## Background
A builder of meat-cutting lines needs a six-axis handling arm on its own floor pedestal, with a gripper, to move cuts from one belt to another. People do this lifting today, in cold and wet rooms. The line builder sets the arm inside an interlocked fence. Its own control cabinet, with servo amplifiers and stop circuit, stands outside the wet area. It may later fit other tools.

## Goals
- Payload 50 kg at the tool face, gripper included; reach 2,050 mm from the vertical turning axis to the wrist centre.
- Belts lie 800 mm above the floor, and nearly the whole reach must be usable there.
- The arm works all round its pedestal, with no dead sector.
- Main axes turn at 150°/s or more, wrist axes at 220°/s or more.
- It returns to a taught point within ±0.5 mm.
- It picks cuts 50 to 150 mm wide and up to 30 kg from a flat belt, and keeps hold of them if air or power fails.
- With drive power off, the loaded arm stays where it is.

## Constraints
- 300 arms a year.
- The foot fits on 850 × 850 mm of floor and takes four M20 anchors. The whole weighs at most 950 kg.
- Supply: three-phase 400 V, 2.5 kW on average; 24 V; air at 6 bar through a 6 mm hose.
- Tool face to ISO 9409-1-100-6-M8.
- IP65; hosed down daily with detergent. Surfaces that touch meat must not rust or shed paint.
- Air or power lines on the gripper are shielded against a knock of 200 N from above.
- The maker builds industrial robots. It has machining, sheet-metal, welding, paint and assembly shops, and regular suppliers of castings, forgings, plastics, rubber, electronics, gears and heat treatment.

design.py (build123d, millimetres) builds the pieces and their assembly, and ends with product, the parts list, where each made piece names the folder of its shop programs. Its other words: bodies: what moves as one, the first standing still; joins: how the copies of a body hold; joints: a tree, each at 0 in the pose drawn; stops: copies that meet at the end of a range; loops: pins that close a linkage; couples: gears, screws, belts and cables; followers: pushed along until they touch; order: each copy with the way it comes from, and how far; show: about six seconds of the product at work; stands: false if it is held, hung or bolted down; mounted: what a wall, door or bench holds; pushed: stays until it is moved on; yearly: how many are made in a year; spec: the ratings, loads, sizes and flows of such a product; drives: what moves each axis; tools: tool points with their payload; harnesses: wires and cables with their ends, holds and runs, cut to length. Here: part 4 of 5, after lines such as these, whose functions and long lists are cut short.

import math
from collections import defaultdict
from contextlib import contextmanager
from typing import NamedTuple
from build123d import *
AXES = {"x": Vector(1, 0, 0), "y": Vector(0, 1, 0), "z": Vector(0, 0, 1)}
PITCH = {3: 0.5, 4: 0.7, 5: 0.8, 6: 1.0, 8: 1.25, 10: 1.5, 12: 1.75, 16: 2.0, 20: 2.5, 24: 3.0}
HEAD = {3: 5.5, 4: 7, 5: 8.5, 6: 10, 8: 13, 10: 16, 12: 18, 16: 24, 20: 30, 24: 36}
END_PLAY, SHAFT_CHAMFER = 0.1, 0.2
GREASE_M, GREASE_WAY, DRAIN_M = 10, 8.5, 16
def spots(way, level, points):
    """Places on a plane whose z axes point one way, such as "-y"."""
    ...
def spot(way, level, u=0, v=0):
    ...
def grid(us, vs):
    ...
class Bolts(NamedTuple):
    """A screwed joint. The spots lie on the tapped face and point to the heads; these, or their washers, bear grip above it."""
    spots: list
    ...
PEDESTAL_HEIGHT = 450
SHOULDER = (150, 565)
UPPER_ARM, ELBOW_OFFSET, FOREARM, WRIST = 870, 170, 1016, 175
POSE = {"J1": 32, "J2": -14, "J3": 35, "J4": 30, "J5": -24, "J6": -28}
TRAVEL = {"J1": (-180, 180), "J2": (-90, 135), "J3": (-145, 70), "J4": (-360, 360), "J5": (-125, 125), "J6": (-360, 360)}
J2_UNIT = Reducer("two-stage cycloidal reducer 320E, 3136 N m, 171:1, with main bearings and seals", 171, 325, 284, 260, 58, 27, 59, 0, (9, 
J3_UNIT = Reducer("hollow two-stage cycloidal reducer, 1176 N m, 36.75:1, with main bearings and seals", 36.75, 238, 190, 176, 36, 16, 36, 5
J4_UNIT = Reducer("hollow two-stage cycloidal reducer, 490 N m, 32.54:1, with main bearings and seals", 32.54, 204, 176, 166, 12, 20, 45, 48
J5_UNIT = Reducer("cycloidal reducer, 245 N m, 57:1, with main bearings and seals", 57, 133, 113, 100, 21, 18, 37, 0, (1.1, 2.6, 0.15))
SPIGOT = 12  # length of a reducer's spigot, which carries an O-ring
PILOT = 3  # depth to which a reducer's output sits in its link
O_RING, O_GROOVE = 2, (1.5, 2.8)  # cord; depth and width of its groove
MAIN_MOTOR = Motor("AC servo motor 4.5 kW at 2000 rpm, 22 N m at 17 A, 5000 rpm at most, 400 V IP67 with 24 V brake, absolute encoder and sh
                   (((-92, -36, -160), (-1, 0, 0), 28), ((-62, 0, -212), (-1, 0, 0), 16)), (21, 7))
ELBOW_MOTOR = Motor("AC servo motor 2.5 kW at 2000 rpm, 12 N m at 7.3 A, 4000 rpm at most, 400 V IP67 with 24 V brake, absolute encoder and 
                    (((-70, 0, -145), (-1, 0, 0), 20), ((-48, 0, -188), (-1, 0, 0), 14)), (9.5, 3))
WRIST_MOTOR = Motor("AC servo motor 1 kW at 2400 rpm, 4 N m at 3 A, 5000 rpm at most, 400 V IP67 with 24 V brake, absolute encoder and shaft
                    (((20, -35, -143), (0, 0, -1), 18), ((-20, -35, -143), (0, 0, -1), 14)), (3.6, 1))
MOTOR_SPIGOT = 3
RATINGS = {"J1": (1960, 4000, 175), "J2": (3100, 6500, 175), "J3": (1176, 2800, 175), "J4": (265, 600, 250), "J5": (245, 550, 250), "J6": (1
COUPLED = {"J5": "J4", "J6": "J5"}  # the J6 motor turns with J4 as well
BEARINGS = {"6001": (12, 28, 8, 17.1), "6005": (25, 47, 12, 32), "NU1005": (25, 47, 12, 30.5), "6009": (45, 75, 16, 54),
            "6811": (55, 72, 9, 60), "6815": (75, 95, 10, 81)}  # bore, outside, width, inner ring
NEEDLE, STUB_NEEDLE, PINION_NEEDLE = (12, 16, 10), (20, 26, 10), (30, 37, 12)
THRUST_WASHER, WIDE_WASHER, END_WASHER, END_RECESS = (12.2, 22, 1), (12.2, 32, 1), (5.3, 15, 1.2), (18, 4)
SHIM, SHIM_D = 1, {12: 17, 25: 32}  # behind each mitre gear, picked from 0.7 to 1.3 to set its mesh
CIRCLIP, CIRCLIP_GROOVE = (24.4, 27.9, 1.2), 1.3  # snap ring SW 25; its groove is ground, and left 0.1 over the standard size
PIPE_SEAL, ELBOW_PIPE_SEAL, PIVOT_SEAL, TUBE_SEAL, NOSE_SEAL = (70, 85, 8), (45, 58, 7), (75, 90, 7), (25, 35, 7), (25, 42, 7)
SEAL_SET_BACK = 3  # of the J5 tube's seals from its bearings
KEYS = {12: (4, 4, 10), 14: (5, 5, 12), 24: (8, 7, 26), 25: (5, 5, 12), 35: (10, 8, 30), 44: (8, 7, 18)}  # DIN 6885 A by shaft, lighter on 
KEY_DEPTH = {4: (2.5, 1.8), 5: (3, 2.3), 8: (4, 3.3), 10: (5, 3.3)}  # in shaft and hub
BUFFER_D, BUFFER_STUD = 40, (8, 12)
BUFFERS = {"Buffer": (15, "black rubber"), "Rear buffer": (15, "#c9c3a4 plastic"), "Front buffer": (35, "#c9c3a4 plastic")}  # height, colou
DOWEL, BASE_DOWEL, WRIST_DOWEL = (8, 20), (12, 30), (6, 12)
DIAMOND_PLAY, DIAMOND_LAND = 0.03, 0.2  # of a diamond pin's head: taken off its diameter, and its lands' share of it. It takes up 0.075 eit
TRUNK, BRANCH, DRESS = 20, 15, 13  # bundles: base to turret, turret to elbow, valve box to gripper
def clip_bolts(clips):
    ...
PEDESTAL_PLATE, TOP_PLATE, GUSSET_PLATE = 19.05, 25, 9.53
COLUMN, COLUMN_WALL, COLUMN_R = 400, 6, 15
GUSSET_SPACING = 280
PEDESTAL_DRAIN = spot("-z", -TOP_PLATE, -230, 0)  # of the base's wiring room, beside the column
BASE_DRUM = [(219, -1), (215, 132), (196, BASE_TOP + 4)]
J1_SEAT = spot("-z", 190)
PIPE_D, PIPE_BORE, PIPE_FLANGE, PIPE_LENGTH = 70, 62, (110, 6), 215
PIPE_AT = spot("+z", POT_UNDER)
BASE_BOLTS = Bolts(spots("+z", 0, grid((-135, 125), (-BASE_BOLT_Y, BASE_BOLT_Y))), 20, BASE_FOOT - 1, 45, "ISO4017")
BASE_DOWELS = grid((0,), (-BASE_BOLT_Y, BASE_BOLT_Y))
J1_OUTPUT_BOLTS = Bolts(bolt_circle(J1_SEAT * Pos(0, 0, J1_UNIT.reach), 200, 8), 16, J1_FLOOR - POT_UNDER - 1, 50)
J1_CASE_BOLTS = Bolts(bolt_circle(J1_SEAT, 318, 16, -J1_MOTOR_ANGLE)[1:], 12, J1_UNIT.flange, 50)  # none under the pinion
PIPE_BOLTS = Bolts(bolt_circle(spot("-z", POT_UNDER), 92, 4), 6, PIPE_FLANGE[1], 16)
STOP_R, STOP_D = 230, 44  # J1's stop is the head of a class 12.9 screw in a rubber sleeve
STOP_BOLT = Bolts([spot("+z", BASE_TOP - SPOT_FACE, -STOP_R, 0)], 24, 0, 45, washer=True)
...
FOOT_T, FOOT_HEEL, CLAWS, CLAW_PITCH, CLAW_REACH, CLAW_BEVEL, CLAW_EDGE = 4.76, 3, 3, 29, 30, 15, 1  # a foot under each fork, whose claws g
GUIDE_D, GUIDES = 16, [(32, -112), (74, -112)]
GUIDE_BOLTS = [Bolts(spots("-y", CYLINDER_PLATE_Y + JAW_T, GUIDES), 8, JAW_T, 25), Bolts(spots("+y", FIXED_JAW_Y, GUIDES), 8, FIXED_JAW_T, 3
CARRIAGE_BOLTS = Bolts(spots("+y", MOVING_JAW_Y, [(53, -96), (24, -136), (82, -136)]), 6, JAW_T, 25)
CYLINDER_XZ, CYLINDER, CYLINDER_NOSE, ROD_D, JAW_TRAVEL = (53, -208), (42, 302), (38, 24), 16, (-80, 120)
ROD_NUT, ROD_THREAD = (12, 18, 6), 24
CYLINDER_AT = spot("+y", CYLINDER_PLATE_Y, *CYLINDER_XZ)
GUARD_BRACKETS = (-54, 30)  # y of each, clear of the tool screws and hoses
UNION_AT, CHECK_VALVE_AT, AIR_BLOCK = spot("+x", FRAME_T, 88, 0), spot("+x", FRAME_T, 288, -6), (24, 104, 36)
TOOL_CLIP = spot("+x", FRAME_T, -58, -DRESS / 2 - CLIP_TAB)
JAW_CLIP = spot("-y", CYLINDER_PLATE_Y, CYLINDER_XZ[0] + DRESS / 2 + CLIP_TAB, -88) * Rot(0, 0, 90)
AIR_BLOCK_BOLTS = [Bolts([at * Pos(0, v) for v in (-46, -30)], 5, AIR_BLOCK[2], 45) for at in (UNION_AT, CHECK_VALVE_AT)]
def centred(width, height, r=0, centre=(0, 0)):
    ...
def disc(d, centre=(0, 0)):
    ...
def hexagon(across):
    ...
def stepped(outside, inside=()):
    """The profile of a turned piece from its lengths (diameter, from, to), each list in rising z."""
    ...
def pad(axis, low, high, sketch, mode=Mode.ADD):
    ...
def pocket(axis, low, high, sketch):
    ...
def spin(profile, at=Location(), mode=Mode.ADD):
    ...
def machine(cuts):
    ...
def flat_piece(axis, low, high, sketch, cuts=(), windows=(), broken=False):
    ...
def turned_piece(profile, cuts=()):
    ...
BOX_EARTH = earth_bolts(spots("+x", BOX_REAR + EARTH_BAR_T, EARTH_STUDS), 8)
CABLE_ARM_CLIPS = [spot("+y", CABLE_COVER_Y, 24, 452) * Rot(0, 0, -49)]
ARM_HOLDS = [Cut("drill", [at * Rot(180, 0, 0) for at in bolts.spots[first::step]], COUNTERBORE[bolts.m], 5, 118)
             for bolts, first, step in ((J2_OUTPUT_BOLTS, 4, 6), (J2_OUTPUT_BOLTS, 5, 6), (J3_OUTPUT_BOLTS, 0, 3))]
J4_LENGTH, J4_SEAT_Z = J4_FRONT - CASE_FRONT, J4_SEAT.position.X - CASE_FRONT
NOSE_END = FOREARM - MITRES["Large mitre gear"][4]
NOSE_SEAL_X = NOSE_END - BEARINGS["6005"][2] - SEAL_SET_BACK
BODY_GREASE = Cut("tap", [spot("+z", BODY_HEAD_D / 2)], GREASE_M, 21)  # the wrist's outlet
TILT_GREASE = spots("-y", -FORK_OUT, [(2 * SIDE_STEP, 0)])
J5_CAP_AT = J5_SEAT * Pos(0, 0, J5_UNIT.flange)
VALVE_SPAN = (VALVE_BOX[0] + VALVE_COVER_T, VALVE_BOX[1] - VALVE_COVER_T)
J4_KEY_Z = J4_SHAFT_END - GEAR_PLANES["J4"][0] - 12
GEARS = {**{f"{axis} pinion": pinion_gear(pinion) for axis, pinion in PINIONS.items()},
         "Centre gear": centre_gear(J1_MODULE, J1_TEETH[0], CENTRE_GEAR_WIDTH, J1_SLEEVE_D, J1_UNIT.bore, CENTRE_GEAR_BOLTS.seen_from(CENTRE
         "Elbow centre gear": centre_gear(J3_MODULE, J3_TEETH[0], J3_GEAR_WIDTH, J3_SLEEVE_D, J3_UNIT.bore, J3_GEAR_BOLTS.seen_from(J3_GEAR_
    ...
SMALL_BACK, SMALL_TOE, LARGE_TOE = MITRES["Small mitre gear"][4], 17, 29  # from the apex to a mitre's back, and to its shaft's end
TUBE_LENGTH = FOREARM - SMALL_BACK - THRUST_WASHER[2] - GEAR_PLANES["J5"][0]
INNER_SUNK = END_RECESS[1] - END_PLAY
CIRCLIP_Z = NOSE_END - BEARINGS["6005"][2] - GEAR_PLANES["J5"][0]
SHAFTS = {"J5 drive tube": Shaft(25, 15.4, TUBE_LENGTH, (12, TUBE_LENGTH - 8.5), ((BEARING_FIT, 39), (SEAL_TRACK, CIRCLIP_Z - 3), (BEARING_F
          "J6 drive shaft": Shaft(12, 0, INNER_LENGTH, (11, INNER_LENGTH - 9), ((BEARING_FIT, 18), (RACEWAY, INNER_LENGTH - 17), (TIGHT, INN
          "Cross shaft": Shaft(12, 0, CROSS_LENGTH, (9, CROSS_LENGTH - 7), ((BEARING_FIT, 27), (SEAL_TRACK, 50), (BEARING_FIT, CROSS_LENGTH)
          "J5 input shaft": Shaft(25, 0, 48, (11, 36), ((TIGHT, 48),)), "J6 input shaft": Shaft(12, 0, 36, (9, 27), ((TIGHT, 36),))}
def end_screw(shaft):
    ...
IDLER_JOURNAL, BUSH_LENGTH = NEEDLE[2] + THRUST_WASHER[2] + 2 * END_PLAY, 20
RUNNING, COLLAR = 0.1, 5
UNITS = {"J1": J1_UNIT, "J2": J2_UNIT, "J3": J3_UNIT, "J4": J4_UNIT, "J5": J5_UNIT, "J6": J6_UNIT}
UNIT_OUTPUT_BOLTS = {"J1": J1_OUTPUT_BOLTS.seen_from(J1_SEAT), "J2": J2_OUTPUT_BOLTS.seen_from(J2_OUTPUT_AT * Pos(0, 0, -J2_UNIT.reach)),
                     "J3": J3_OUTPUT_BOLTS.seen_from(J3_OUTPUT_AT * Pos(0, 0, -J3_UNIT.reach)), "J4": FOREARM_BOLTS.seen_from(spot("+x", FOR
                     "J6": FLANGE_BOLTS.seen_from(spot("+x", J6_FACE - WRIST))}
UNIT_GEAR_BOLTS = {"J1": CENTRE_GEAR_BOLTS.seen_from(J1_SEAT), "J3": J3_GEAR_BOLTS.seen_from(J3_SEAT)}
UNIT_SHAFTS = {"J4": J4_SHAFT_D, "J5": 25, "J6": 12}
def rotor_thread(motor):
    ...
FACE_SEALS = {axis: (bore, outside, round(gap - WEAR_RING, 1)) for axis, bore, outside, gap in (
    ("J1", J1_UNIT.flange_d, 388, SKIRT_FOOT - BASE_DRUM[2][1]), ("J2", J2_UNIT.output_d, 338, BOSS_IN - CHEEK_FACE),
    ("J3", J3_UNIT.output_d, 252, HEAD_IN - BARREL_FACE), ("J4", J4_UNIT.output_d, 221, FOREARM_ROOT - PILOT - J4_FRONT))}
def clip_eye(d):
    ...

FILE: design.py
def make_power_socket():
    with BuildPart() as socket:
        pad("z", 0, SOCKET_BOLTS.grip, centred(*POWER_FRAME[:2], 4))
        pad("z", 0, POWER_FRAME[2], centred(POWER_FRAME[0] - 20, POWER_FRAME[1], 4))
        pad("z", -12, 0, centred(POWER_CUTOUT[0] - 1, POWER_CUTOUT[1] - 1, 3))
        pocket("z", 10, POWER_FRAME[2], centred(*POWER_CUTOUT, 3))
        pad("z", 10, POWER_FRAME[2], centred(POWER_CUTOUT[0] - 10, POWER_CUTOUT[1] - 8, 2))
        machine(SOCKET_BOLTS.seen_from(spot("-x", BOX_FACE, *POWER_SOCKET)).holes())
    return socket.part


def make_bulkhead(d, bore, through):
    with BuildPart() as socket:
        spin(stepped([(d, -14, 0), (d + 7, 0, 5), (d - 1, 5, 24)]))
        pocket("z", -14 if through else 10, 24, disc(bore))
        if not through:
            pad("z", 10, 24, disc(bore - 2))
    return socket.part


def make_nut(d, across, height):
    return flat_piece("z", 0, height, hexagon(across), windows=[disc(d)])


BATTERY_THREADS = BATTERY_BOLTS.seen_from(BATTERY_AT).taps() + BATTERY_LID_BOLTS.seen_from(BATTERY_AT).taps()
CELL_PLACES = [Pos(u, v, -CELL[1]) for u, v in grid((-13.8, 13.8), (-13.8, 13.8))]


def make_battery_box():
    with BuildPart() as box:
        for width, height, depth in (BATTERY_BOX, BATTERY_FLANGE):
            pad("z", -BOX_SHEET - depth, -BOX_SHEET, centred(width, height, 5))
        for at in CELL_PLACES:
            pocket("z", -CELL[1], 0, disc(CELL[0] + 0.3, (at.position.X, at.position.Y)))
        machine(BATTERY_THREADS)
    return box.part


def make_battery_lid():
    return flat_piece("z", 0, BATTERY_LID[2], centred(*BATTERY_LID[:2], 5), BATTERY_LID_BOLTS.seen_from(BATTERY_AT).holes())


def make_valve():
    return flat_piece("z", 0, VALVE[2], centred(*VALVE[:2], 3), VALVE_BOLTS.seen_from(VALVE_AT).holes())


def make_air_block():
    return flat_piece("z", 0, AIR_BLOCK[2], centred(*AIR_BLOCK[:2], 3), AIR_BLOCK_BOLTS[0].seen_from(UNION_AT).holes())


ROD_TIP, PISTON = MOVING_JAW_Y + math.floor(JAW_T) - CYLINDER_PLATE_Y, (40, 30)  # the rod ends just under the jaw's face
PISTON_FRONT = -36 - JAW_TRAVEL[1]
CYLINDER_PORTS, PORT_HEIGHT, PORT_D = (-18, 22 - CYLINDER[1]), 40, 13  # the front one on top, the rear one underneath
SWITCHES, SWITCH = (76 - CYLINDER[1], -60), (12, 34, 34)  # on bands round the barrel, for the jaw open and shut on nothing


def make_cylinder():
    (d, length), (nose_d, nose) = CYLINDER, CYLINDER_NOSE
    with BuildPart() as barrel:
        spin(stepped([(d + 8, -length, 44 - length), (d, 44 - length, -36), (d + 8, -36, 0), (nose_d, 0, nose)]))
        for z, side in zip(CYLINDER_PORTS, (-1, 1)):
            pad("y", 0, side * PORT_HEIGHT, centred(PORT_D, PORT_D, 3, (0, z)))
        for z in SWITCHES:
            pad("z", z - 4, z + 4, disc(d + 3))
            pad("x", -SWITCH[2], 0, centred(*SWITCH[:2], 2, (0, z)))
        pocket("z", PISTON_FRONT - PISTON[1] + JAW_TRAVEL[0], PISTON_FRONT + JAW_TRAVEL[1], disc(PISTON[0]))
        pocket("z", -40, nose, disc(ROD_D + RUNNING))
    return barrel.part


def make_piston_rod():
    shoulder = ROD_TIP - ROD_THREAD
    return turned_piece(stepped([(PISTON[0] - RUNNING, PISTON_FRONT - PISTON[1], PISTON_FRONT), (ROD_D, PISTON_FRONT, shoulder), (ROD_NUT[0], shoulder, ROD_TIP)]))


# ---- Where the links stand
BASE = Pos(0, 0, PEDESTAL_HEIGHT) * Rot(0, 0, 90)
TURRET = BASE * Rot(0, 0, POSE["J1"])
ARM = TURRET * Pos(SHOULDER[0], 0, SHOULDER[1]) * Rot(0, POSE["J2"], 0)
ELBOW = ARM * Pos(0, 0, UPPER_ARM) * Rot(0, POSE["J3"], 0)
FORE = ELBOW * Pos(0, 0, ELBOW_OFFSET) * Rot(POSE["J4"], 0, 0)
CENTRE = FORE * Pos(FOREARM, 0, 0)
TILT = CENTRE * Rot(0, POSE["J5"], 0)
TOOL = TILT * Pos(WRIST, 0, 0) * Rot(POSE["J6"], 0, 0)
FLIP = Rot(180, 0, 0)

# ---- The list of pieces
WHITE, SILVER, STEEL, DARK = "#e9e7e0 paint", "#8b8d8c paint", "stainless steel", "#62615d stainless steel"
# The A356 links go out to be heat-treated to T6 before they are machined, and screws into them are tightened as class 8.8
IRON, DUCTILE, A356, S304, GEAR_STEEL = "cast iron", "ductile iron", "aluminium A356", "stainless steel 304", "case-hardening steel 16MnCr5"
PIECES, PLACES, BODIES = {}, defaultdict(list), defaultdict(list, base=[])
JOINS, JOINTS, LOOPS, COUPLES, DRIVES, ORDER, HOLDS, EARTHS = [], [], [], [], [], [], {}, {}
BENCHES = [ORDER]

for material, finish, names in (
        (IRON, WHITE, "Base"), (DUCTILE, WHITE, "Upper arm, Turret, Wrist body"), (DUCTILE, SILVER, "Tilt housing"), (A356, SILVER, "Gear cover"),
        (A356, WHITE, "Shoulder hood, Cable cover, Elbow housing, Elbow hood, Wrist motor hood, Gear case, J4 housing, Forearm"),
        ("aluminium 5052-H32", WHITE, "Cable arm"), ("aluminium 6061-T6", SILVER, "J5 cap"), ("acetal (POM)", "#9a9c9a plastic", "Carriage"), ("FR4", "green", "Encoder board"),
        ("acetal (POM)", "black plastic", "Hose clamp"),
        (S304, STEEL, "Floor plate, Column, Gusset, Top plate, Hose rail, Hose post, Clamp plate, Tool flange, Guide rod, Gripper spigot, "
                      "Pivot hub, Hub sleeve, J1 wear ring, J2 wear ring, J3 wear ring, J4 wear ring, Stop dog, Earth bar"),
        (S304, DARK, "Box flange, Box hood, Box floor, Connector plate, Side plate, Deck plate, Arm plate, Elbow plate, Wear band, Valve plate, Valve cover, "
                     "Valve cover end, Gripper frame, Cylinder plate, Fixed jaw, Moving jaw, Jaw foot, Hose guard, Guard bracket"),
        ("rubber EPDM", "black rubber", "Shoulder gasket, Elbow hood gasket, Wrist hood gasket, Cable cover gasket"),
        ("foam", "black rubber", "Box gasket, Foot gasket, Side gasket, Deck gasket, Arm gasket, Elbow plate gasket, Hood strip, Sill gasket, Valve gasket"),
        ("phosphor bronze", "bronze", "Steady bush"),
        (GEAR_STEEL, "steel", ", ".join([*GEARS, *MITRES, "Idler pin"])), ("alloy steel 42CrMo4", "steel", "J5 drive tube, Cross shaft, J5 input shaft, J6 input shaft"),
        ("bearing steel 100Cr6", "steel", "J6 drive shaft"), ("steel C45", "steel", "Bearing sleeve, Bearing spacer, Pinion quill, Cable pipe, Elbow pipe")):
    PIECES.update({name: {"folder": name.lower().replace(" ", "_"), "material": material, "finish": finish} for name in names.split(", ")})


def point(at, *local):
    return [round(v, 4) for v in (at * Pos(*(local or (0, 0, 0)))).position]


def direction(at, way="+z"):
    return [round(v, 7) for v in (at * Pos(AXES[way[1]] * int(way[0] + "1"))).position - at.position]


def female(cuts):
    return [{"male": False, "d": cut.d, "pitch": PITCH[cut.d], "from": point(at), "to": point(at, 0, 0, -cut.depth)} for cut in cuts for at in cut.spots]


def thread(male, d, pitch, start, end):
    return {"male": male, "d": d, "pitch": pitch, "from": [0, 0, start], "to": [0, 0, end]}


def buy(name, what, **facts):
    PIECES[name] = {"bought": what, **facts}
    return name


# ---- Putting together: each call places a copy and writes its step of the order
# Where a joint has no O-ring or gasket (reducer outputs, gear case, wrist flange, J5 cap, gear cover, cable arm, hub sleeve, valve plate), its faces get flange sealant
def place(piece, body, at):
    PLACES[piece].append(at)
    BODIES[body].append(f"{piece}-{len(PLACES[piece])}")
    return BODIES[body][-1]


def shift(at, way, length):
    return [round(length * v, 4) for v in direction(at, way)]


def outward(frame, at):
    """A move from this place away from the frame's x axis."""
    return shift(frame * Rot(math.degrees(math.atan2(at.position.Z, at.position.Y)), 0, 0), "+y", 100)


def step(copies, at=None, way="+z", travel=60, *then):
    """The copies come in one way, or round corners: then are the further moves, seen from their place."""
    if not any("put" in done for done in BENCHES[-1]):
        BENCHES[-1].append({"put": copies})
    else:
        BENCHES[-1].append({"put": copies, **({"path": [shift(at, way, travel), *then]} if then else {"from": direction(at, way), "travel": travel})})


def fit(piece, body, at, way="+z", travel=60, join=None, to=()):
    copy = place(piece, body, at)
    step([copy], at, way, travel)
    JOINS.extend([copy, other, join] for other in ([to] if isinstance(to, str) else to))
    return copy


@contextmanager
def aside(name, at, way="+z", travel=200):
    """What is fitted within is built on a bench of its own, and then goes on as one."""
    BENCHES.append([])
    yield
    steps = BENCHES.pop()
    BENCHES[-1].append({"group": name, "steps": steps})
    step(["@" + name], at, way, travel)


def screw_on(bolts, body, frame, travel=0, *then):
    # Each screw but those of the earth lugs gets thread locker, which also seals a through hole.
    # Those of drives and links are plated class 12.9, the rest A4: one finish
    kind = {"ISO4762": "Cap screw", "ISO7380": "Button screw", "ISO4017": "Hexagon bolt"}[bolts.standard]
    size = f"M{bolts.m}x{bolts.length}"
    piece = buy(f"{kind} {size}", f"{bolts.standard} {size}", finish=DARK)
    if bolts is STOP_BOLT:
        PIECES[piece].update(material="alloy steel 42CrMo4", threads=[thread(True, bolts.m, PITCH[bolts.m], 0, -bolts.length)])
    if bolts.washer:
        washer = buy(f"Washer M{bolts.m}", "DIN 6798 A serrated washer 5.3x10x0.6" if bolts.m == 5 else f"ISO7089 M{bolts.m}", finish=DARK)
        step([place(washer, body, frame * at * Pos(0, 0, bolts.grip)) for at in bolts.spots], frame * bolts.spots[0], "+z", travel or bolts.length + 2, *then)
    screws = [place(piece, body, frame * at * Pos(0, 0, bolts.under_head())) for at in bolts.spots]
    step(screws, frame * bolts.spots[0], "+z", travel or bolts.length + 2, *then)
    return screws


def earth(names, bolts, body, frame, out):
    for name, screw, at in zip(names, screw_on(bolts, body, frame), bolts.spots):
        barrel = (2 * Vector(direction(frame, out)) + Vector(direction(frame * at))).normalized()  # bent up off the seat
        EARTHS[name] = {"on": screw, "after": screw, "by": f"ring M{bolts.m}", "at": point(frame * at), "out": [round(v, 4) for v in barrel], "row": direction(frame * at)}


def plug(places, body, frame, name="Grease plug", m=GREASE_M):
    for at in places:
        fit(buy(name, f"stainless socket screw plug M{m} x 10 with sealant", finish=STEEL, grams=m * m // 22, threads=[thread(True, m, PITCH[m], -1, -11)]), body, frame * at, travel=12)


def breather(body, at):
    what = "stainless breather and drain plug M10 with non-return seal, IP66"
    fit(buy("Breather", what, finish=DARK, grams=8, threads=[thread(True, GREASE_M, PITCH[GREASE_M], 0, -6)]), body, at, travel=12)


def buffer(name, at, body):
    (height, colour), (m, stud) = BUFFERS[name], BUFFER_STUD
    piece = buy(name, f"rubber buffer {BUFFER_D} x {height} with M{m} stud", finish=colour, material="rubber NBR", grams=20 + 1.5 * height, threads=[thread(True, m, PITCH[m], 0, -stud)])
    fit(piece, body, at, travel=14)


def dowels(places, size, body, into):
    pin = buy(f"Dowel {size[0]}x{size[1]}", f"ISO2338 {size[0]}x{size[1]}", material="stainless steel 303", finish=STEEL)  # grade A1, as some ends lie in the wash
    for at in places:
        fit(pin, body, at * Pos(0, 0, -size[1] / 2), travel=size[1], join="press", to=into)


def locating_pins(places, size, body, into):
    """A round dowel locates, and a diamond pin clocks: it is pressed in with its lands across the line between them."""
    (first, second), (d, length) = places, size
    dowels([first], size, body, into)
    pin = buy(f"Diamond pin {d}x{length}", f"diamond locating pin {d} p6 x {length}, head {d - DIAMOND_PLAY:g}", material="stainless steel 303", finish=STEEL)
    x, y, _ = point(second.inverse() * first)
    fit(pin, body, second * Rot(0, 0, math.degrees(math.atan2(y, x))) * Pos(0, 0, -length / 2), travel=length, join="press", to=into)


def clip(name, d, body, frame, at, travel=20):
    copy = fit(buy(f"Cable clip {d}", f"DIN 3016 rubber-lined stainless P-clip {d} mm", finish=STEEL, grams=d), body, frame * at, travel=travel)
    screw_on(clip_bolts([at]), body, frame, travel)
    HOLDS[name] = {"by": copy, "after": copy, "at": point(frame * at * clip_eye(d)), "along": direction(frame * at, "+x")}


def key(d, body, shaft_at, z, shaft):
    width, height, length = KEYS[d]
    piece = buy(f"Key {width}x{height}", f"DIN 6885 A parallel key {width}x{height}x{length}", finish="steel", material="steel C45")
    fit(piece, body, shaft_at * Pos(d / 2 - KEY_DEPTH[width][0], 0, z), "+x", 10, "press", shaft)


def bearing(size, at, way, inner, outer, travel=60):
    """inner and outer: the body of each ring, and the copy that it is fast on. A ring that floats has none, and is only greased."""
    kind = f"cylindrical roller bearing {size}" if size.startswith("NU") else f"deep-groove ball bearing {size}-2RS"
    name = f"BEARING {size}" if size in ("6001", "6005") else f"{kind} " + "x".join(map(str, BEARINGS[size][:3]))
    rings = [place(buy(f"Bearing {size} {ring}", name, finish="steel"), body, at) for ring, (body, _) in (("inner", inner), ("outer", outer))]
    step(rings, at, way, travel)
    JOINS.extend([ring, seat_copy, "press"] for ring, (_, seat_copy) in zip(rings, (inner, outer)) if seat_copy)


def needle(body, at, way, into, size=NEEDLE, travel=20):
    bore, outside, width = size
    piece = buy(f"Needle bearing {bore}", f"drawn-cup needle bearing HK{bore}{width} {bore}x{outside}x{width}", finish="steel", grams=bore * width // 18)
    fit(piece, body, at, way, travel, "press", into)


def o_ring(bore, body, at, way, travel):
    fit(buy(f"O-ring {bore:.0f}x{O_RING}", f"ORING {bore:.0f}x{O_RING}", material="rubber FKM"), body, at, way, travel)


def pipe(piece, d, at, bolts, body, frame):
    o_ring(d, body, frame * at * Pos(0, 0, O_GROOVE[1] - O_RING / 2), "-z", 100)
    fit(piece, body, frame * at, "-z", 280)
    screw_on(bolts, body, frame)


def thrust_washer(body, at, way, travel=40, name="Thrust washer", outside=THRUST_WASHER[1]):
    fit(buy(name, f"bronze thrust washer 12x{outside}x1", finish="bronze", material="phosphor bronze"), body, at, way, travel)


def face_seal(axis, body, at, way, onto):
    bore, outside, width = FACE_SEALS[axis]
    fit(buy(f"{axis} face seal", f"axial face seal FKM {bore}x{outside}x{width}", finish="black rubber", material="rubber FKM"), body, at, way, 100, "press", onto)


def lip_seal(name, size, body, at, into):
    fit(buy(name, "radial lip seal FKM " + "x".join(map(str, size)), finish="black rubber", material="rubber FKM"), body, at, "-z", 60, "press", into)


HINGE_AXES = {}


def hinge(name, carrier, body, at, way="+z", **limits):
    HINGE_AXES[name] = Vector(direction(at, way))
    if name in TRAVEL:
        limits["range"] = [end - POSE[name] for end in TRAVEL[name]]
    if name in WRIST_MOTORS:
        limits["after"] = {other: 0 for other in POSE if other != name}  # the other drives hold their axes
    JOINTS.append({"name": name, "type": "hinge", "on": carrier, "moves": body, "at": point(at), "axis": direction(at, way), **limits})


def reducer(axis, case, output, sleeve):
    """Each of the three is a body and a place. Returns the input's copy."""
    unit = UNITS[axis]
    threads = {"case": [], "output": female(UNIT_OUTPUT_BOLTS[axis].taps()) if axis != "J5" else [], "input": female(UNIT_GEAR_BOLTS[axis].taps()) if axis in UNIT_GEAR_BOLTS else []}
    copies = [place(buy(f"{axis} reducer {part}", unit.name, finish=SILVER if axis in ("J5", "J6") else "steel", grams=1000 * kilos, threads=threads[part]), *where)
              for part, kilos, where in zip(threads, unit.kilos, (case, output, sleeve))]
    step(copies)
    o_ring(unit.spigot_d - 2 * O_GROOVE[0], case[0], case[1] * Pos(0, 0, -SPIGOT / 2), "-z", unit.back + 20)
    COUPLES.append({"follows": sleeve[0], "drive": axis, "ratio": -unit.ratio if axis in ("J3", "J5") else unit.ratio, "between": [copies[2], copies[1]], "unit": True})
    return copies[2]


def contact(a, b):
    """Where the wheel at a meets the wheel at b: the angle on a, and the way a's rim moves there."""
    toward = (a.inverse() * b * Pos(0, 0, -10)).position
    angle = math.degrees(math.atan2(toward.Y, toward.X))
    return angle, Vector(direction(a * Rot(0, 0, angle), "+y"))


def teeth_of(piece):
    return GEARS[piece].teeth if piece in GEARS else MITRES[piece][0]


def in_mesh(piece, at, mate, mate_at):
    """The place at, turned until the piece's gaps take its mate's teeth."""
    (own, own_way), (other, other_way) = contact(at, mate_at), contact(mate_at, at)
    return at * Rot(0, 0, own + (180 - round(own_way.dot(other_way)) * other * teeth_of(mate)) / teeth_of(piece))


def geared(follows, follower, drive, driver, share=1):
    """Couples two hinges through the wheels that they carry. share: how much of the driver's turn the follower's link sees."""
    (a, at_a), (b, at_b) = ((piece, PLACES[piece][int(number) - 1]) for piece, number in (copy.rsplit("-", 1) for copy in (follower, driver)))
    sign = contact(at_a, at_b)[1].dot(contact(at_b, at_a)[1]) * HINGE_AXES[follows].dot(Vector(direction(at_a))) * HINGE_AXES[drive].dot(Vector(direction(at_b)))
    COUPLES.append({"follows": follows, "drive": drive, "ratio": round(sign) * share * teeth_of(b) / teeth_of(a), "between": [follower, driver]})


MOTOR_NAMES = {MAIN_MOTOR: "Main", ELBOW_MOTOR: "Elbow", WRIST_MOTOR: "Wrist"}
MOTORS = {}


def motor_unit(axis, body, frame, at, bolts, rotor_at, travel):
    pinion, spinner = PINIONS[axis], f"{axis} rotor"
    motor, size = pinion.motor, MOTOR_NAMES[pinion.motor]
    with aside(f"{axis} motor", frame * at, "-z", travel):
        parts = [place(buy(f"{size} motor stator", motor.name, finish="#26262a paint", grams=1000 * motor.kilos[0]), body, frame * at),
                 place(buy(f"{size} motor rotor", motor.name, finish="steel", grams=1000 * motor.kilos[1], threads=female(rotor_thread(motor))), spinner, rotor_at)]
        step(parts)
        o_ring(motor.spigot_d - 2 * O_RING, body, frame * at * Pos(0, 0, MOTOR_SPIGOT + O_GROOVE[0] / 2), "+z", 60)
        if axis == "J1":
            with aside("J1 pinion", rotor_at, travel=60):
                wheel = fit("J1 pinion", spinner, rotor_at)
                bearing("6811", rotor_at * Pos(0, 0, J1_BEARING[0]), "-z", (spinner, wheel), (body, None), 150)
        else:
            fit(f"{axis} pinion", spinner, rotor_at)
        screw_on(Bolts([Pos(0, 0, motor.shaft[1])], motor.shaft[2], pinion.screw_seat - motor.shaft[1], pinion.screw), spinner, rotor_at)
    screw_on(bolts, body, frame, motor.length + 200)
    hinge(spinner, body, spinner, rotor_at)
    rated, peak, speed = RATINGS[axis]
    DRIVES.append({"joint": axis, "by": parts, "rated": rated, "peak": peak, "speed": speed, "brake": True, **({"with": COUPLED[axis]} if axis in COUPLED else {})})
    MOTORS[axis] = parts[0], frame * at, motor


hinge("J1", "base", "turret", TURRET * Pos(0, 0, SKIRT_FOOT))
hinge("J2", "turret", "upper arm", ARM, "+y")
hinge("J3", "upper arm", "elbow", ELBOW * J3_SEAT)
hinge("J4", "elbow", "forearm", ELBOW * J4_SEAT)
hinge("J5", "forearm", "wrist", CENTRE * Pos(0, -FORK_OUT, 0), "+y")
hinge("J6", "wrist", "tool", TILT * J6_SEAT)

# The wheels of the wrist drive, each turned into mesh with the one before.
J4_GEAR_AT = ELBOW * spot("+x", GEAR_PLANES["J4"][0], 0, ELBOW_OFFSET)
J5_MITRE_AT = CENTRE * spot("+y", 0)
TUBE_MITRE_AT = in_mesh("Large mitre gear", CENTRE * spot("+x", 0), "Large mitre gear", J5_MITRE_AT)
TUBE_AT = TUBE_MITRE_AT * Pos(0, 0, GEAR_PLANES["J5"][0] - FOREARM)
J6_MITRE_AT = TILT * spot("-x", 2 * SIDE_STEP)
UPPER_MITRE_AT = in_mesh("Small mitre gear", TILT * SLEEVE_AT * FLIP, "Small mitre gear", J6_MITRE_AT)
IDLER_GEAR_AT = in_mesh("Idler gear", TILT * IDLER_AT * Pos(0, 0, END_PLAY), "Side gear", UPPER_MITRE_AT)
CROSS_MITRE_AT = in_mesh("Side gear", CENTRE * HUB_AT * FLIP, "Idler gear", IDLER_GEAR_AT)
INNER_MITRE_AT = in_mesh("Small mitre gear", CENTRE * spot("+x", 0), "Small mitre gear", CROSS_MITRE_AT)
INNER_AT = INNER_MITRE_AT * Pos(0, 0, GEAR_PLANES["J6"][0] - FOREARM)


def build_pedestal():
    floor = BASE * Pos(0, 0, -PEDESTAL_HEIGHT)
    plate = fit("Floor plate", "base", floor)
    column = fit("Column", "base", floor * Pos(0, 0, PEDESTAL_PLATE), join="weld", to=plate)
    for side, offset in grid(range(0, 360, 90), (-GUSSET_SPACING / 2, GUSSET_SPACING / 2)):
        fit("Gusset", "base", floor * Rot(0, 0, side) * Pos(COLUMN / 2, offset, PEDESTAL_PLATE), "+x", 200, "weld", [plate, column])
    top = fit("Top plate", "base", BASE, join="weld", to=column)
    locating_pins([BASE * at for at in spots("+z", 0, BASE_DOWELS)], BASE_DOWEL, "base", top)
    breather("base", BASE * PEDESTAL_DRAIN)


def build_turret():
    turret = fit("Turret", "turret", TURRET)
    lip_seal("Pipe seal", PIPE_SEAL, "turret", TURRET * Pos(0, 0, GEAR_ROOM[1]), turret)
    plug(J1_GREASE + J2_GREASE, "turret", TURRET)
    for at in (TURRET_DRAIN, TURRET_BREATHER):
        breather("turret", TURRET * at)
    fit("J2 wear ring", "turret", TURRET * spot("+y", CHEEK_FACE, *SHOULDER), join="glue", to=turret)
    with aside("J1 reducer", TURRET, "-z"):
        reducer("J1", ("turret", TURRET * J1_SEAT), ("base", BASE * J1_SEAT), ("J1 input", TURRET * J1_SEAT))
        fit("Centre gear", "J1 input", TURRET * CENTRE_GEAR_AT)
        screw_on(CENTRE_GEAR_BOLTS, "J1 input", TURRET)
    hinge("J1 input", "turret", "J1 input", TURRET * J1_SEAT)
    screw_on(J1_CASE_BOLTS, "turret", TURRET)
    face_seal("J1", "turret", TURRET * J1_SEAT, "+z", "J1 reducer case-1")


def build_shoulder():
    base = fit("Base", "base", BASE)
    fit("J1 wear ring", "base", BASE * Pos(0, 0, BASE_DRUM[2][1]), join="glue", to=base)
    fit("Foot gasket", "base", BASE, "-z", join="glue", to=base)
    plug([J1_DRAIN], "base", BASE, "Drain plug", DRAIN_M)
    plug(BASE_TOOLING.spots, "base", BASE)
    breather("base", BASE * POT_DRAIN)
    pipe("Cable pipe", PIPE_D, PIPE_AT, PIPE_BOLTS, "base", BASE)
    stop = screw_on(STOP_BOLT, "base", BASE)
    sleeve = buy("Stop sleeve", f"rubber bush {HEAD[STOP_BOLT.m]}x{STOP_D}x{STOP_BOLT.m}, 90 Shore A", finish="black rubber", material="rubber NBR")
    fit(sleeve, "base", BASE * STOP_BOLT.spots[0] * Pos(0, 0, STOP_BOLT.under_head()), join="press", to=stop)
    with aside("turret", TURRET, travel=250):
        build_turret()
    screw_on(J1_OUTPUT_BOLTS, "base", BASE)
    fit("Stop dog", "dog", TURRET * DOG_AT * Pos(0, 0, (DOG_ROOM - DOG_T) / 2))
    m, stud = DOG_THREAD
    fit(buy("Shoulder screw", f"ISO 7379 shoulder screw {DOG_SCREW[0]}x{DOG_SCREW[1]} M{m}", finish=DARK, grams=370, threads=[thread(True, m, PITCH[m], 0, -stud)]),
        "turret", TURRET * DOG_AT * Pos(0, 0, -DOG_SUNK), travel=90)
    hinge("dog", "turret", "dog", TURRET * DOG_AT * Pos(0, 0, DOG_ROOM / 2), range=[-DOG_SWING, DOG_SWING])
    for name, at in zip(("Rear buffer", "Front buffer"), TURRET_BUFFERS):
        buffer(name, TURRET * at, "turret")
    with aside("J2 reducer", TURRET, "+y", 260):
        reducer("J2", ("turret", TURRET * J2_SEAT), ("upper arm", ARM * J2_OUTPUT_AT * Pos(0, 0, -J2_UNIT.reach)), ("J2 rotor", TURRET * J2_SEAT))
    screw_on(J2_CASE_BOLTS, "turret", TURRET)
    face_seal("J2", "upper arm", ARM * spot("-y", BOSS_IN), "-z", "J2 reducer output-1")
    arm = fit("Upper arm", "upper arm", ARM, "+y", 250)
    screw_on(J2_OUTPUT_BOLTS, "upper arm", ARM)
    plug(ARM_GREASE, "upper arm", ARM)
    lip_seal("Pivot seal", PIVOT_SEAL, "upper arm", ARM * spot("-y", HUB_END), arm)
    motor_unit("J2", "turret", TURRET, J2_MOTOR_AT, J2_MOTOR_BOLTS, TURRET * J2_MOTOR_AT, 320)
    locating_pins([TURRET * at for at in spots("+y", CABLE_ARM_Y, CABLE_ARM_DOWELS)], DOWEL, "turret", "Turret-1")
    fit("Cable arm", "turret", TURRET, "+y")
    screw_on(CABLE_ARM_BOLTS, "turret", TURRET)
    fit("Hub sleeve", "turret", TURRET * HUB_SLEEVE_AT, "-z")
    screw_on(HUB_SLEEVE_BOLTS, "turret", TURRET)


def close(cover, gasket, bolts, body, frame, way, travel=60, *then):
    for piece in (gasket, cover):
        step([place(piece, body, frame)], frame, way, travel, *then)
    screw_on(bolts, body, frame, travel if then else 0, *then)


def build_elbow():
    housing = fit("Elbow housing", "elbow", ELBOW)
    plug(J3_GREASE + ELBOW_TOOLING.spots, "elbow", ELBOW)
    step([place("Wear band", "elbow", ELBOW)], ELBOW, "+y", 140)
    for at in BAND_BOLTS.spots:
        screw_on(BAND_BOLTS._replace(spots=[at]), "elbow", ELBOW)
    fit("J3 wear ring", "elbow", ELBOW * spot("+y", BARREL_FACE), join="glue", to=housing)
    buffer("Rear buffer", ELBOW * BACK_BUFFER, "elbow")
    locating_pins([ELBOW * at for at in spots("+x", ELBOW_FRONT, CASE_DOWELS)], DOWEL, "elbow", housing)
    lip_seal("Elbow pipe seal", ELBOW_PIPE_SEAL, "elbow", ELBOW * spot("-y", J3_BULKHEAD[1]), housing)
    needle("elbow", ELBOW * spot("+y", J3_NEEDLE_Y, *J3_MOTOR_XZ), "+z", housing, PINION_NEEDLE, 120)
    with aside("J3 reducer", ELBOW, "+y"):
        reducer("J3", ("elbow", ELBOW * J3_SEAT), ("upper arm", ARM * J3_OUTPUT_AT * Pos(0, 0, -J3_UNIT.reach)), ("J3 input", ELBOW * J3_SEAT))
        fit("Elbow centre gear", "J3 input", ELBOW * J3_GEAR_AT)
        screw_on(J3_GEAR_BOLTS, "J3 input", ELBOW)
    hinge("J3 input", "elbow", "J3 input", ELBOW * J3_SEAT)
    screw_on(J3_CASE_BOLTS, "elbow", ELBOW)
    face_seal("J3", "upper arm", ELBOW * spot("-y", HEAD_IN), "-z", "J3 reducer output-1")


def build_gear_case():
    case = fit("Gear case", "elbow", ELBOW)
    plug(CASE_GREASE, "elbow", ELBOW)
    buffer("Buffer", ELBOW * CASE_BUFFER, "elbow")
    locating_pins([ELBOW * at for at in spots("+x", CASE_FRONT, CASE_DOWELS)], DOWEL, "elbow", case)
    for axis, gear_at, roll in (("J4", J4_GEAR_AT, 0), ("J5", TUBE_AT, 180), ("J6", INNER_AT, 180)):
        at = WRIST_MOTOR_AT[axis] * Rot(0, 0, roll)
        motor_unit(axis, "elbow", ELBOW, at, WRIST_MOTOR_BOLTS[axis], in_mesh(f"{axis} pinion", ELBOW * at, f"{axis} gear", gear_at), 100)


def keyed_wheel(wheel, body, at, way, copy, end, behind=None):
    """Presses a wheel over the key at one end (0 or 1) of a shaft; a mitre gear goes on against its shim."""
    piece, number = copy.rsplit("-", 1)
    shaft, shaft_at = SHAFTS[piece], PLACES[piece][int(number) - 1]
    if wheel in MITRES:
        shim = buy(f"Shim {shaft.d}", f"hardened shim ring {shaft.d}x{SHIM_D[shaft.d]}x{SHIM}", finish="steel", material="steel C45")
        fit(shim, body, at * Pos(0, 0, -MITRES[wheel][4]), way, 40)
    key(shaft.d, body, shaft_at, shaft.keys[end], copy)
    fit(wheel, wheel if behind else body, at, way, 70, *(() if behind else ("press", copy)))
    if behind:
        hinge(wheel, behind, wheel, shaft_at * Pos(0, 0, shaft.keys[end]))
        LOOPS.append({"between": [wheel, body], "at": point(shaft_at, shaft.d / 2, 0, shaft.keys[end]), "axis": direction(shaft_at)})
    if wheel in GEARS and not shaft.bore:
        fit(buy("End washer", "ISO 7093 large washer 5.3x15x1.2", finish="steel", material="steel C45"), body, shaft_at * end_screw(shaft).spots[0])
        screw_on(end_screw(shaft), body, shaft_at, 60)

def build_forearm():
    housing = fit("J4 housing", "elbow", ELBOW * J4_HOUSING_AT)
    plug(J4_GREASE, "elbow", ELBOW * J4_HOUSING_AT)
    fit("J4 wear ring", "elbow", ELBOW * J4_HOUSING_AT * Pos(0, 0, J4_LENGTH), join="glue", to=housing)
    needle("elbow", ELBOW * J4_HOUSING_AT * Pos(*WRIST_MOTORS["J4"], 1), "-z", housing, STUB_NEEDLE)
    with aside("J4 reducer", ELBOW, "+x"):
        sleeve = reducer("J4", ("elbow", ELBOW * J4_SEAT), ("forearm", FORE * spot("+x", FOREARM_ROOT - J4_UNIT.reach)), ("J4 input", ELBOW * J4_SEAT))
    screw_on(J4_CASE_BOLTS, "elbow", ELBOW)
    face_seal("J4", "forearm", FORE * spot("-x", FOREARM_ROOT - PILOT), "-z", "J4 reducer output-1")
    forearm = fit("Forearm", "forearm", FORE, "+x")
    for at in FOREARM_BOLTS.spots:
        screw_on(FOREARM_BOLTS._replace(spots=[at]), "forearm", FORE, 40, outward(FORE, at))
    lip_seal("Nose seal", NOSE_SEAL, "forearm", FORE * spot("-x", NOSE_SEAL_X), forearm)
    with aside("J4 input", ELBOW, "-x"):
        gear = fit("J4 gear", "J4 input", J4_GEAR_AT, join="press", to=sleeve)
        bearing("6009", ELBOW * J4_HOUSING_AT, "+z", ("J4 input", gear), ("elbow", housing), 140)
        key(J4_SHAFT_D, "J4 input", J4_GEAR_AT, J4_KEY_Z, gear)
        lip_seal("Tube seal", TUBE_SEAL, "J4 input", J4_GEAR_AT * Pos(0, 0, BEARINGS["6005"][2] + SEAL_SET_BACK), gear)
    with aside("J5 tube", FORE, "+x", 850):
        tube = fit("J5 drive tube", "J5 tube", TUBE_AT)
        fit("Steady bush", "J5 tube", TUBE_AT * Pos(0, 0, (TUBE_LENGTH - BUSH_LENGTH) / 2), travel=450, join="glue", to=tube)  # retaining compound
        needle("J5 tube", TUBE_AT * Pos(0, 0, 0.5), "-z", tube)
        needle("J5 tube", TUBE_AT * Pos(0, 0, TUBE_LENGTH - NEEDLE[2] - 0.5), "+z", tube)
        circlip = buy("Circlip", "shaft snap ring (circlip) SW 25x1.2", finish="blackened steel", material="spring steel", flexible=True)
        fit(circlip, "J5 tube", TUBE_AT * Pos(0, 0, CIRCLIP_Z - CIRCLIP[2]), join="snap", to=tube)
        bearing("6005", FORE * spot("-x", NOSE_END), "-z", ("J5 tube", tube), ("forearm", forearm))
        ring = buy("Nose circlip", "bore snap ring (circlip) SB 47x1.5", finish="blackened steel", material="spring steel", flexible=True)
        fit(ring, "forearm", FORE * spot("+x", NOSE_END), join="snap", to=forearm)
        keyed_wheel("Large mitre gear", "J5 tube", TUBE_MITRE_AT, "+z", tube, 1)
    # The ball bearing at the mitre gear locates the tube. At the rear it slides in the rollers as the forearm warms.
    bearing("NU1005", J4_GEAR_AT, "-z", ("J5 tube", tube), ("J4 input", gear))
    keyed_wheel("J5 gear", "J5 tube", TUBE_AT, "-z", tube, 0, "elbow")
    with aside("J6 shaft", FORE, "+x", 880):
        shaft = fit("J6 drive shaft", "J6 shaft", INNER_AT * Pos(0, 0, INNER_SUNK))
        keyed_wheel("Small mitre gear", "J6 shaft", INNER_MITRE_AT, "+z", shaft, 1)
        thrust_washer("J6 shaft", TUBE_AT * Pos(0, 0, TUBE_LENGTH), "-z", 850)
    thrust_washer("J5 tube", TUBE_AT * Pos(0, 0, -THRUST_WASHER[2]), "-z", name="Wide thrust washer", outside=WIDE_WASHER[1])  # picked for 0.1 to 0.2 of end float
    keyed_wheel("J6 gear", "J6 shaft", INNER_AT, "-z", shaft, 0, "elbow")
    hinge("J4 input", "elbow", "J4 input", ELBOW * J4_HOUSING_AT)
    hinge("J5 tube", "forearm", "J5 tube", FORE * spot("+x", NOSE_END))
    hinge("J6 shaft", "forearm", "J6 shaft", FORE * spot("+x", NOSE_END))


def cartridge(piece, body, at, spinner, mitre_at):
    """A cross shaft in its two bearings, with a mitre gear inside and a spur gear outside. The gears are pressed home against inner rings and spacer."""
    with aside(spinner, at, travel=90):
        housing, shaft_at = fit(piece, body, at), mitre_at * FLIP
        with aside(f"{spinner} with mitre", at, "-z", 80):
            shaft = fit("Cross shaft", spinner, shaft_at * Pos(0, 0, SMALL_TOE))
            bearing("6001", at * Pos(0, 0, CARTRIDGE_IN), "-z", (spinner, shaft), (body, housing))
            keyed_wheel("Small mitre gear", spinner, mitre_at, "+z", shaft, 0)
        fit("Bearing spacer", spinner, shaft_at)
        bearing("6001", at * Pos(0, 0, CARTRIDGE_OUT) * FLIP, "-z", (spinner, shaft), (body, None))
        keyed_wheel("Side gear", spinner, shaft_at * Pos(0, 0, CARTRIDGE_OUT), "+z", shaft, 1, "wrist" if body == "forearm" else None)
    hinge(spinner, body, spinner, at * Pos(0, 0, BODY_HALF))


def wrist_reducer(axis, case, output, mitre, mitre_at, toe, seat_from_apex):
    spinner, along = f"{axis} input", mitre_at * FLIP
    with aside(f"{axis} reducer", case[1], travel=100):
        sleeve = reducer(axis, case, output, (spinner, along * Pos(0, 0, seat_from_apex)))
        with aside(spinner, mitre_at, travel=60):
            shaft = fit(f"{axis} input shaft", spinner, along * Pos(0, 0, toe), join="press", to=sleeve)
            keyed_wheel(mitre, spinner, mitre_at, "+z", shaft, 0)
            key(UNIT_SHAFTS[axis], spinner, along * Pos(0, 0, toe), SHAFTS[f"{axis} input shaft"].keys[1], shaft)
    hinge(spinner, "wrist", spinner, along * Pos(0, 0, seat_from_apex), "-z" if axis == "J5" else "+z")


def build_wrist():
    body = fit("Wrist body", "forearm", CENTRE)
    plug(BODY_GREASE.spots, "forearm", CENTRE)
    housing = fit("Tilt housing", "wrist", TILT, "+x", 140)
    lip_seal("Pivot seal", PIVOT_SEAL, "wrist", TILT * spot("-y", FORK_OUT - BEARINGS["6815"][2] - 2), housing)
    locating_pins([CENTRE * at for at in spots("-y", -BODY_HALF, J5_DOWELS)], WRIST_DOWEL, "forearm", body)
    wrist_reducer("J5", ("wrist", TILT * J5_SEAT), ("forearm", CENTRE * J5_SEAT), "Large mitre gear", J5_MITRE_AT, LARGE_TOE, FORK_OUT)
    screw_on(J5_OUTPUT_BOLTS, "forearm", CENTRE)
    cartridge("Pivot hub", "forearm", CENTRE * HUB_AT, "cross shaft", CROSS_MITRE_AT)
    # Hub and reducer float in the play of their spigots until the second bearing has lined them up.
    bearing("6815", TILT * spot("-y", FORK_OUT), "-z", ("forearm", "Pivot hub-1"), ("wrist", housing))
    screw_on(HUB_BOLTS, "forearm", CENTRE)
    fit("J5 cap", "wrist", TILT * J5_CAP_AT)
    screw_on(J5_CASE_BOLTS, "wrist", TILT)
    cartridge("Bearing sleeve", "wrist", TILT * SLEEVE_AT, "upper shaft", UPPER_MITRE_AT)
    screw_on(SLEEVE_BOLTS, "wrist", TILT)
    wrist_reducer("J6", ("wrist", TILT * J6_SEAT), ("tool", TOOL * spot("+x", J6_FACE - WRIST)), "Small mitre gear", J6_MITRE_AT, SMALL_TOE, J6_FACE - 2 * SIDE_STEP)
    screw_on(J6_CASE_BOLTS, "wrist", TILT)
    locating_pins([TILT * at for at in spots("+y", FORK_OUT, COVER_DOWELS)], COVER_DOWEL, "wrist", housing)
    with aside("gear cover", TILT, "+y", 60):
        cover = fit("Gear cover", "wrist", TILT)
        with aside("idler", TILT, "-y", 40):
            fit("Idler pin", "wrist", TILT * IDLER_AT, join="press", to=cover)
            needle("idler", IDLER_GEAR_AT, "+z", fit("Idler gear", "idler", IDLER_GEAR_AT))
            thrust_washer("wrist", TILT * IDLER_AT * Pos(0, 0, IDLER_JOURNAL - THRUST_WASHER[2]), "+z")
    hinge("idler", "wrist", "idler", IDLER_GEAR_AT)
    screw_on(GEAR_COVER_BOLTS, "wrist", TILT)
    plug(TILT_GREASE, "wrist", TILT)
    locating_pins([TOOL * at for at in spots("+x", -FLANGE_T, J6_DOWELS)], WRIST_DOWEL, "tool", "J6 reducer output-1")
    flange = fit("Tool flange", "tool", TOOL * FLANGE_AT)
    screw_on(FLANGE_BOLTS, "tool", TOOL)
    dowels([TOOL * FLANGE_DOWEL], DOWEL, "tool", flange)


def bulkhead(name, what, d, at):
    fit(buy(name, what, finish="nickel", grams=3 * d, threads=[thread(True, d, 1.5, 0, -14)]), "base", at)
    fit(buy(f"{name} nut", f"lock nut M{d}x1.5", finish="nickel", threads=[thread(False, d, 1.5, 0, 4)]), "base", at * Pos(0, 0, -BOX_END_T - 4), "-z", 20)


def build_connector_box():
    hood = fit("Box hood", "base", BASE)
    floor = fit("Box floor", "base", BASE, "-z", join="weld", to=hood)
    flange = fit("Box flange", "base", BASE, "+x", join="weld", to=[hood, floor])
    with aside("end plate", BASE, "-x", 60):
        plate = fit("Connector plate", "base", BASE, join="weld", to=[hood, floor])
        fit("Earth bar", "base", BASE, "+x", join="weld", to=plate)
    fit("Box gasket", "base", BASE, "+x", join="glue", to=flange)
    breather("base", BASE * BOX_DRAIN)
    fit(buy("Power socket", "heavy-duty modular bulkhead socket, size 24 B, 8 poles of 40 A, 36 of 16 A and PE, 500 V, IP67", finish="#2c2c2e paint", grams=340),
        "base", BASE * spot("-x", BOX_FACE, *POWER_SOCKET))
    screw_on(SOCKET_BOLTS, "base", BASE)
    bulkhead("Signal socket", "M23 panel socket, 19 poles, IP67", SIGNAL_CUTOUT, BASE * spot("-x", BOX_FACE, *SIGNAL_SOCKET))
    bulkhead("Air inlet", "push-in bulkhead union for 6 mm hose", AIR_CUTOUT, BASE * spot("-x", BOX_FACE, *AIR_INLET))
    post = buy("Board post", "hexagon spacer M3 x 10, male and female", finish="nickel", threads=[thread(True, 3, PITCH[3], 0, -6), thread(False, 3, PITCH[3], BOARD_STAND, BOARD_STAND - 6)])
    for at in BOARD_POSTS:
        fit(post, "base", BASE * at, travel=10)
    fit("Encoder board", "base", BASE * BOARD_AT, travel=170)
    screw_on(BOARD_BOLTS, "base", BASE)
    holder = "recessed battery box for 4 C cells, 6 V, with brass inserts, seals, lid and leads"
    box = place(buy("Battery box", holder, finish="black plastic", material="ABS", grams=90, threads=female(BATTERY_THREADS)), "base", BASE * BATTERY_AT)
    step([box], BASE * Rot(12, 0, 0), "+y", 130, shift(BASE, "+x", 200))
    screw_on(BATTERY_BOLTS, "base", BASE)
    earth(("box", "base bond"), BOX_EARTH, "base", BASE, "+z")
    for at in CELL_PLACES:
        fit(buy("Cell", "alkaline C cell LR14 1.5 V", finish="nickel", grams=68), "base", BASE * BATTERY_AT * at)
    fit(buy("Battery lid", holder, finish="black plastic", material="ABS", grams=15), "base", BASE * BATTERY_AT)
    screw_on(BATTERY_LID_BOLTS, "base", BASE)


def build_arm():
    build_shoulder()
    with aside("elbow", ELBOW, "-y"):
        build_elbow()
    screw_on(J3_OUTPUT_BOLTS, "upper arm", ARM)
    pipe("Elbow pipe", ELBOW_PIPE_D, ELBOW_PIPE_AT, ELBOW_PIPE_BOLTS, "upper arm", ARM)
    motor_unit("J3", "elbow", ELBOW, J3_MOTOR_AT, J3_MOTOR_BOLTS, in_mesh("J3 pinion", ELBOW * J3_MOTOR_AT, "Elbow centre gear", ELBOW * J3_GEAR_AT), 260)
    geared("J3 rotor", "J3 pinion-1", "J3 input", "Elbow centre gear-1")
    with aside("gear case", ELBOW, "+x"):
        build_gear_case()
    screw_on(CASE_BOLTS, "elbow", ELBOW)
    with aside("forearm", ELBOW, "+x"):
        build_forearm()
    screw_on(J4_HOUSING_BOLTS, "elbow", ELBOW)
    with aside("wrist", FORE, "+x"):
        build_wrist()
    for at in WRIST_BOLTS.spots:
        screw_on(WRIST_BOLTS._replace(spots=[at]), "forearm", CENTRE, 40, outward(CENTRE, at))
    geared("J4 rotor", "J4 pinion-1", "J4 input", "J4 gear-1")
    geared("J5 tube", "Large mitre gear-1", "J5 input", "Large mitre gear-2", 1 - 1 / J5_UNIT.ratio)
    geared("J5 rotor", "J5 pinion-1", "J5 gear", "J5 gear-1")
    geared("upper shaft", "Small mitre gear-3", "J6 input", "Small mitre gear-4")
    geared("idler", "Idler gear-1", "upper shaft", "Side gear-2")
    geared("Side gear", "Side gear-1", "idler", "Idler gear-1")
    geared("J6 shaft", "Small mitre gear-1", "cross shaft", "Small mitre gear-2")
    geared("J6 rotor", "J6 pinion-1", "J6 gear", "J6 gear-1")
    # The harness is drawn in here. Its clips are closed round it, and the box is wired on the service loop before it goes on.
    clip("base", TRUNK, "base", BASE, BASE_CLIPS[0])
    clip("riser", TRUNK, "turret", TURRET, TURRET_CLIPS[0], 360)
    clip("spine", BRANCH, "turret", TURRET, TURRET_CLIPS[1])
    clip("cable arm", BRANCH, "turret", TURRET, CABLE_ARM_CLIPS[0])
    clip("boss", BRANCH, "upper arm", ARM, ARM_CLIPS[0])
    clip("head", BRANCH, "upper arm", ARM, ARM_CLIPS[1])
    clip("shelf", BRANCH, "elbow", ELBOW, ELBOW_CLIP, 220)
    with aside("connector box", BASE, "-x"):
        build_connector_box()
    screw_on(BOX_BOLTS, "base", BASE)
    earth(("base earth", "arm bond"), BASE_EARTH, "base", BASE, "-x")
    earth(["arm earth"], ARM_EARTH, "upper arm", ARM, "+z")
    fit("Pinion quill", "turret", TURRET * J1_MOTOR_AT, "-z", 550)
    screw_on(QUILL_BOLTS, "turret", TURRET, 550)
    motor_unit("J1", "turret", TURRET, J1_MOTOR_AT, J1_MOTOR_BOLTS, in_mesh("J1 pinion", TURRET * J1_MOTOR_AT, "Centre gear", TURRET * CENTRE_GEAR_AT), 550)
    geared("J1 rotor", "J1 pinion-1", "J1 input", "Centre gear-1")
    close("Side plate", "Side gasket", SIDE_PLATE_BOLTS, "turret", TURRET, "+y", 130, shift(TURRET, "-x", 400))
    close("Deck plate", "Deck gasket", DECK_PLATE_BOLTS, "turret", TURRET, "+z", 60, shift(TURRET, "+y", 62), shift(TURRET, "-x", 400))
    fit("Sill gasket", "turret", TURRET, "-y", 200, "glue", "Turret-1")
    close("Shoulder hood", "Shoulder gasket", HOOD_BOLTS, "turret", TURRET, "-y", 260)
    close("Cable cover", "Cable cover gasket", CABLE_COVER_BOLTS, "turret", TURRET, "+y")
    close("Arm plate", "Arm gasket", ARM_PLATE_BOLTS, "upper arm", ARM, "+y", 90)
    close("Elbow plate", "Elbow plate gasket", ELBOW_PLATE_BOLTS, "upper arm", ARM, "+y")
    close("Elbow hood", "Elbow hood gasket", ELBOW_HOOD_BOLTS, "elbow", ELBOW, "-y", 120)
    fit("Wrist hood gasket", "elbow", ELBOW * SEAM.location, travel=150)
    with aside("wrist motor hood", ELBOW * SEAM.location, travel=150):
        hood = fit("Wrist motor hood", "elbow", ELBOW)
        fit("Hood strip", "elbow", ELBOW, "+x", join="glue", to=hood)
    screw_on(WRIST_HOOD_BOLTS, "elbow", ELBOW)


def build_gripper():
    frame = fit("Gripper frame", "tool", TOOL)
    fit("Gripper spigot", "tool", TOOL * FLANGE_AT, "-z", join="weld", to=frame)
    for piece in ("Cylinder plate", "Fixed jaw", "Hose guard"):
        fit(piece, "tool", TOOL, "+x", 100, "weld", frame)
    for y in GUARD_BRACKETS:
        fit("Guard bracket", "tool", TOOL * Pos(0, y, 0), "+x", 100, "weld", [frame, "Hose guard-1"])
    fit("Jaw foot", "tool", TOOL * Pos(CYLINDER_XZ[0], FIXED_JAW_Y, TINE_TIP - FOOT_T) * Rot(0, 0, 180), "-z", join="weld", to="Fixed jaw-1")
    with aside("slide", TOOL, "+x", 110):
        jaw = fit("Moving jaw", "jaw", TOOL)
        fit("Jaw foot", "jaw", TOOL * Pos(CYLINDER_XZ[0], MOVING_JAW_Y + JAW_T, TINE_TIP - FOOT_T), "-z", join="weld", to=jaw)
        fit("Carriage", "jaw", TOOL, "-y")
        screw_on(CARRIAGE_BOLTS, "jaw", TOOL)
        for at in GUIDE_BOLTS[0].spots:
            fit("Guide rod", "tool", TOOL * at * FLIP, travel=250)
    for bolts in GUIDE_BOLTS:
        screw_on(bolts, "tool", TOOL)
    at, what, m = TOOL * CYLINDER_AT, "stainless round air cylinder, bore 40, stroke 200, 10 bar, with two 24 V reed switches", ROD_NUT[0]
    parts = [place(buy("Cylinder", what, finish=DARK, grams=1000, threads=[thread(True, CYLINDER_NOSE[0], 1.5, 0, CYLINDER_NOSE[1])]), "tool", at),
             place(buy("Piston rod", what, finish=STEEL, grams=650, threads=[thread(True, m, PITCH[m], ROD_TIP - ROD_THREAD, ROD_TIP)]), "jaw", at)]
    fit(buy("Cylinder nut", "stainless lock nut M38x1.5", finish=STEEL, threads=[thread(False, CYLINDER_NOSE[0], 1.5, 0, 8)]), "tool", at * Pos(0, 0, JAW_T), "+x", 80)
    with aside("cylinder", at, "-z", 250):
        step(parts)
        fit(buy("Rod nut", f"ISO4035 M{m}", finish=STEEL), "jaw", TOOL * spot("+y", MOVING_JAW_Y - ROD_NUT[2], *CYLINDER_XZ), travel=30)
    blocks = (buy("Hose union", "twin push-in union block for 6 mm hose", finish="#33363a plastic", grams=110), buy("Check valve", "twin pilot-operated check valve for 6 mm hose", finish=DARK, grams=220))
    for piece, block_at, bolts in zip(blocks, (UNION_AT, CHECK_VALVE_AT), AIR_BLOCK_BOLTS):
        fit(piece, "tool", TOOL * block_at, travel=100)
        screw_on(bolts, "tool", TOOL)
    JOINTS.append({"name": "jaw", "type": "slide", "on": "tool", "moves": "jaw", "at": point(TOOL, CYLINDER_XZ[0], MOVING_JAW_Y, GUIDES[0][1]), "axis": direction(at), "range": list(JAW_TRAVEL)})
    DRIVES.append({"joint": "jaw", "by": parts, "rated": 630, "peak": 750, "speed": 400})


def dress():
    plate = fit("Valve plate", "elbow", ELBOW, "-y")
    screw_on(VALVE_BACK_BOLTS, "elbow", ELBOW)
    breather("elbow", ELBOW * VALVE_VENT)
    fit("Valve gasket", "elbow", ELBOW, "-y", join="glue", to=plate)
    grommet = buy("Grommet", f"rubber grommet for a {VALVE_PORT_D} mm hole", finish="black rubber", material="rubber EPDM")
    fit(grommet, "elbow", ELBOW * spot("-y", VALVE_BACK_Y, *VALVE_PORT), travel=20, join="snap", to=plate)
    fit(buy("Valve", "bistable 5/2 double-solenoid valve 24 V 2 W with M12 plug, two M8 sensor inputs, push-in ports and silencers", finish="aluminium", grams=380),
        "elbow", ELBOW * VALVE_AT)
    screw_on(VALVE_BOLTS, "elbow", ELBOW)
    pillar = buy("Box pillar", "stainless hexagon spacer M6 x 80, male and female", finish=STEEL,
                 threads=[thread(True, 6, PITCH[6], 0, -6), thread(False, 6, PITCH[6], PILLAR, PILLAR - 12)])
    for at in VALVE_PILLARS:
        fit(pillar, "elbow", ELBOW * at, travel=10)
    fit("Hose rail", "forearm", FORE, "+y")
    screw_on(RAIL_BOLTS, "forearm", FORE)
    fit("Hose post", "forearm", FORE, "+y")
    screw_on(POST_BOLTS, "forearm", FORE)
    for at in POST_PILLARS:
        fit(pillar, "forearm", FORE * at, travel=10)
    for piece in ("Clamp plate", "Hose clamp"):
        fit(piece, "forearm", FORE * HOSE_CLAMP_AT * FLIP, "-z")
    with aside("gripper", TOOL, "+x", 60):
        build_gripper()
    screw_on(TOOL_BOLTS, "tool", TOOL)
    clip("tool", DRESS, "tool", TOOL, TOOL_CLIP)
    clip("jaw", DRESS, "tool", TOOL, JAW_CLIP)
    cap = fit("Hose clamp", "forearm", FORE * HOSE_CLAMP_AT)
    fit("Clamp plate", "forearm", FORE * HOSE_CLAMP_AT)
    screw_on(HOSE_CLAMP_BOLTS, "forearm", FORE)
    HOLDS["post"] = {"by": cap, "after": cap, "at": point(FORE * HOSE_CLAMP_AT), "along": direction(FORE, "+x")}
    entry = f"slit four-hole cable entry grommet for 2 x {HOSE_D} and 2 x {SWITCH_CABLE_D} mm, IP65"
    fit(buy("Entry grommet", entry, finish="black rubber", material="rubber EPDM"), "elbow", ELBOW, "-y", 30)
    clip("box", DRESS, "elbow", ELBOW, VALVE_CLIPS[0])
    with aside("valve cover", ELBOW, "-y", 100):
        cover = fit("Valve cover", "elbow", ELBOW)
        for x, way in ((VALVE_BOX[0], "-x"), (VALVE_SPAN[1], "+x")):
            fit("Valve cover end", "elbow", ELBOW * Pos(x, 0, 0), way, join="weld", to=cover)
    screw_on(VALVE_COVER_BOLTS, "elbow", ELBOW)


build_pedestal()
with aside("arm", BASE, travel=100):
    build_arm()
for at in BASE_BOLTS.spots:
    screw_on(BASE_BOLTS._replace(spots=[at]), "base", BASE, 50, shift(BASE, "+y", at.position.Y))
dress()
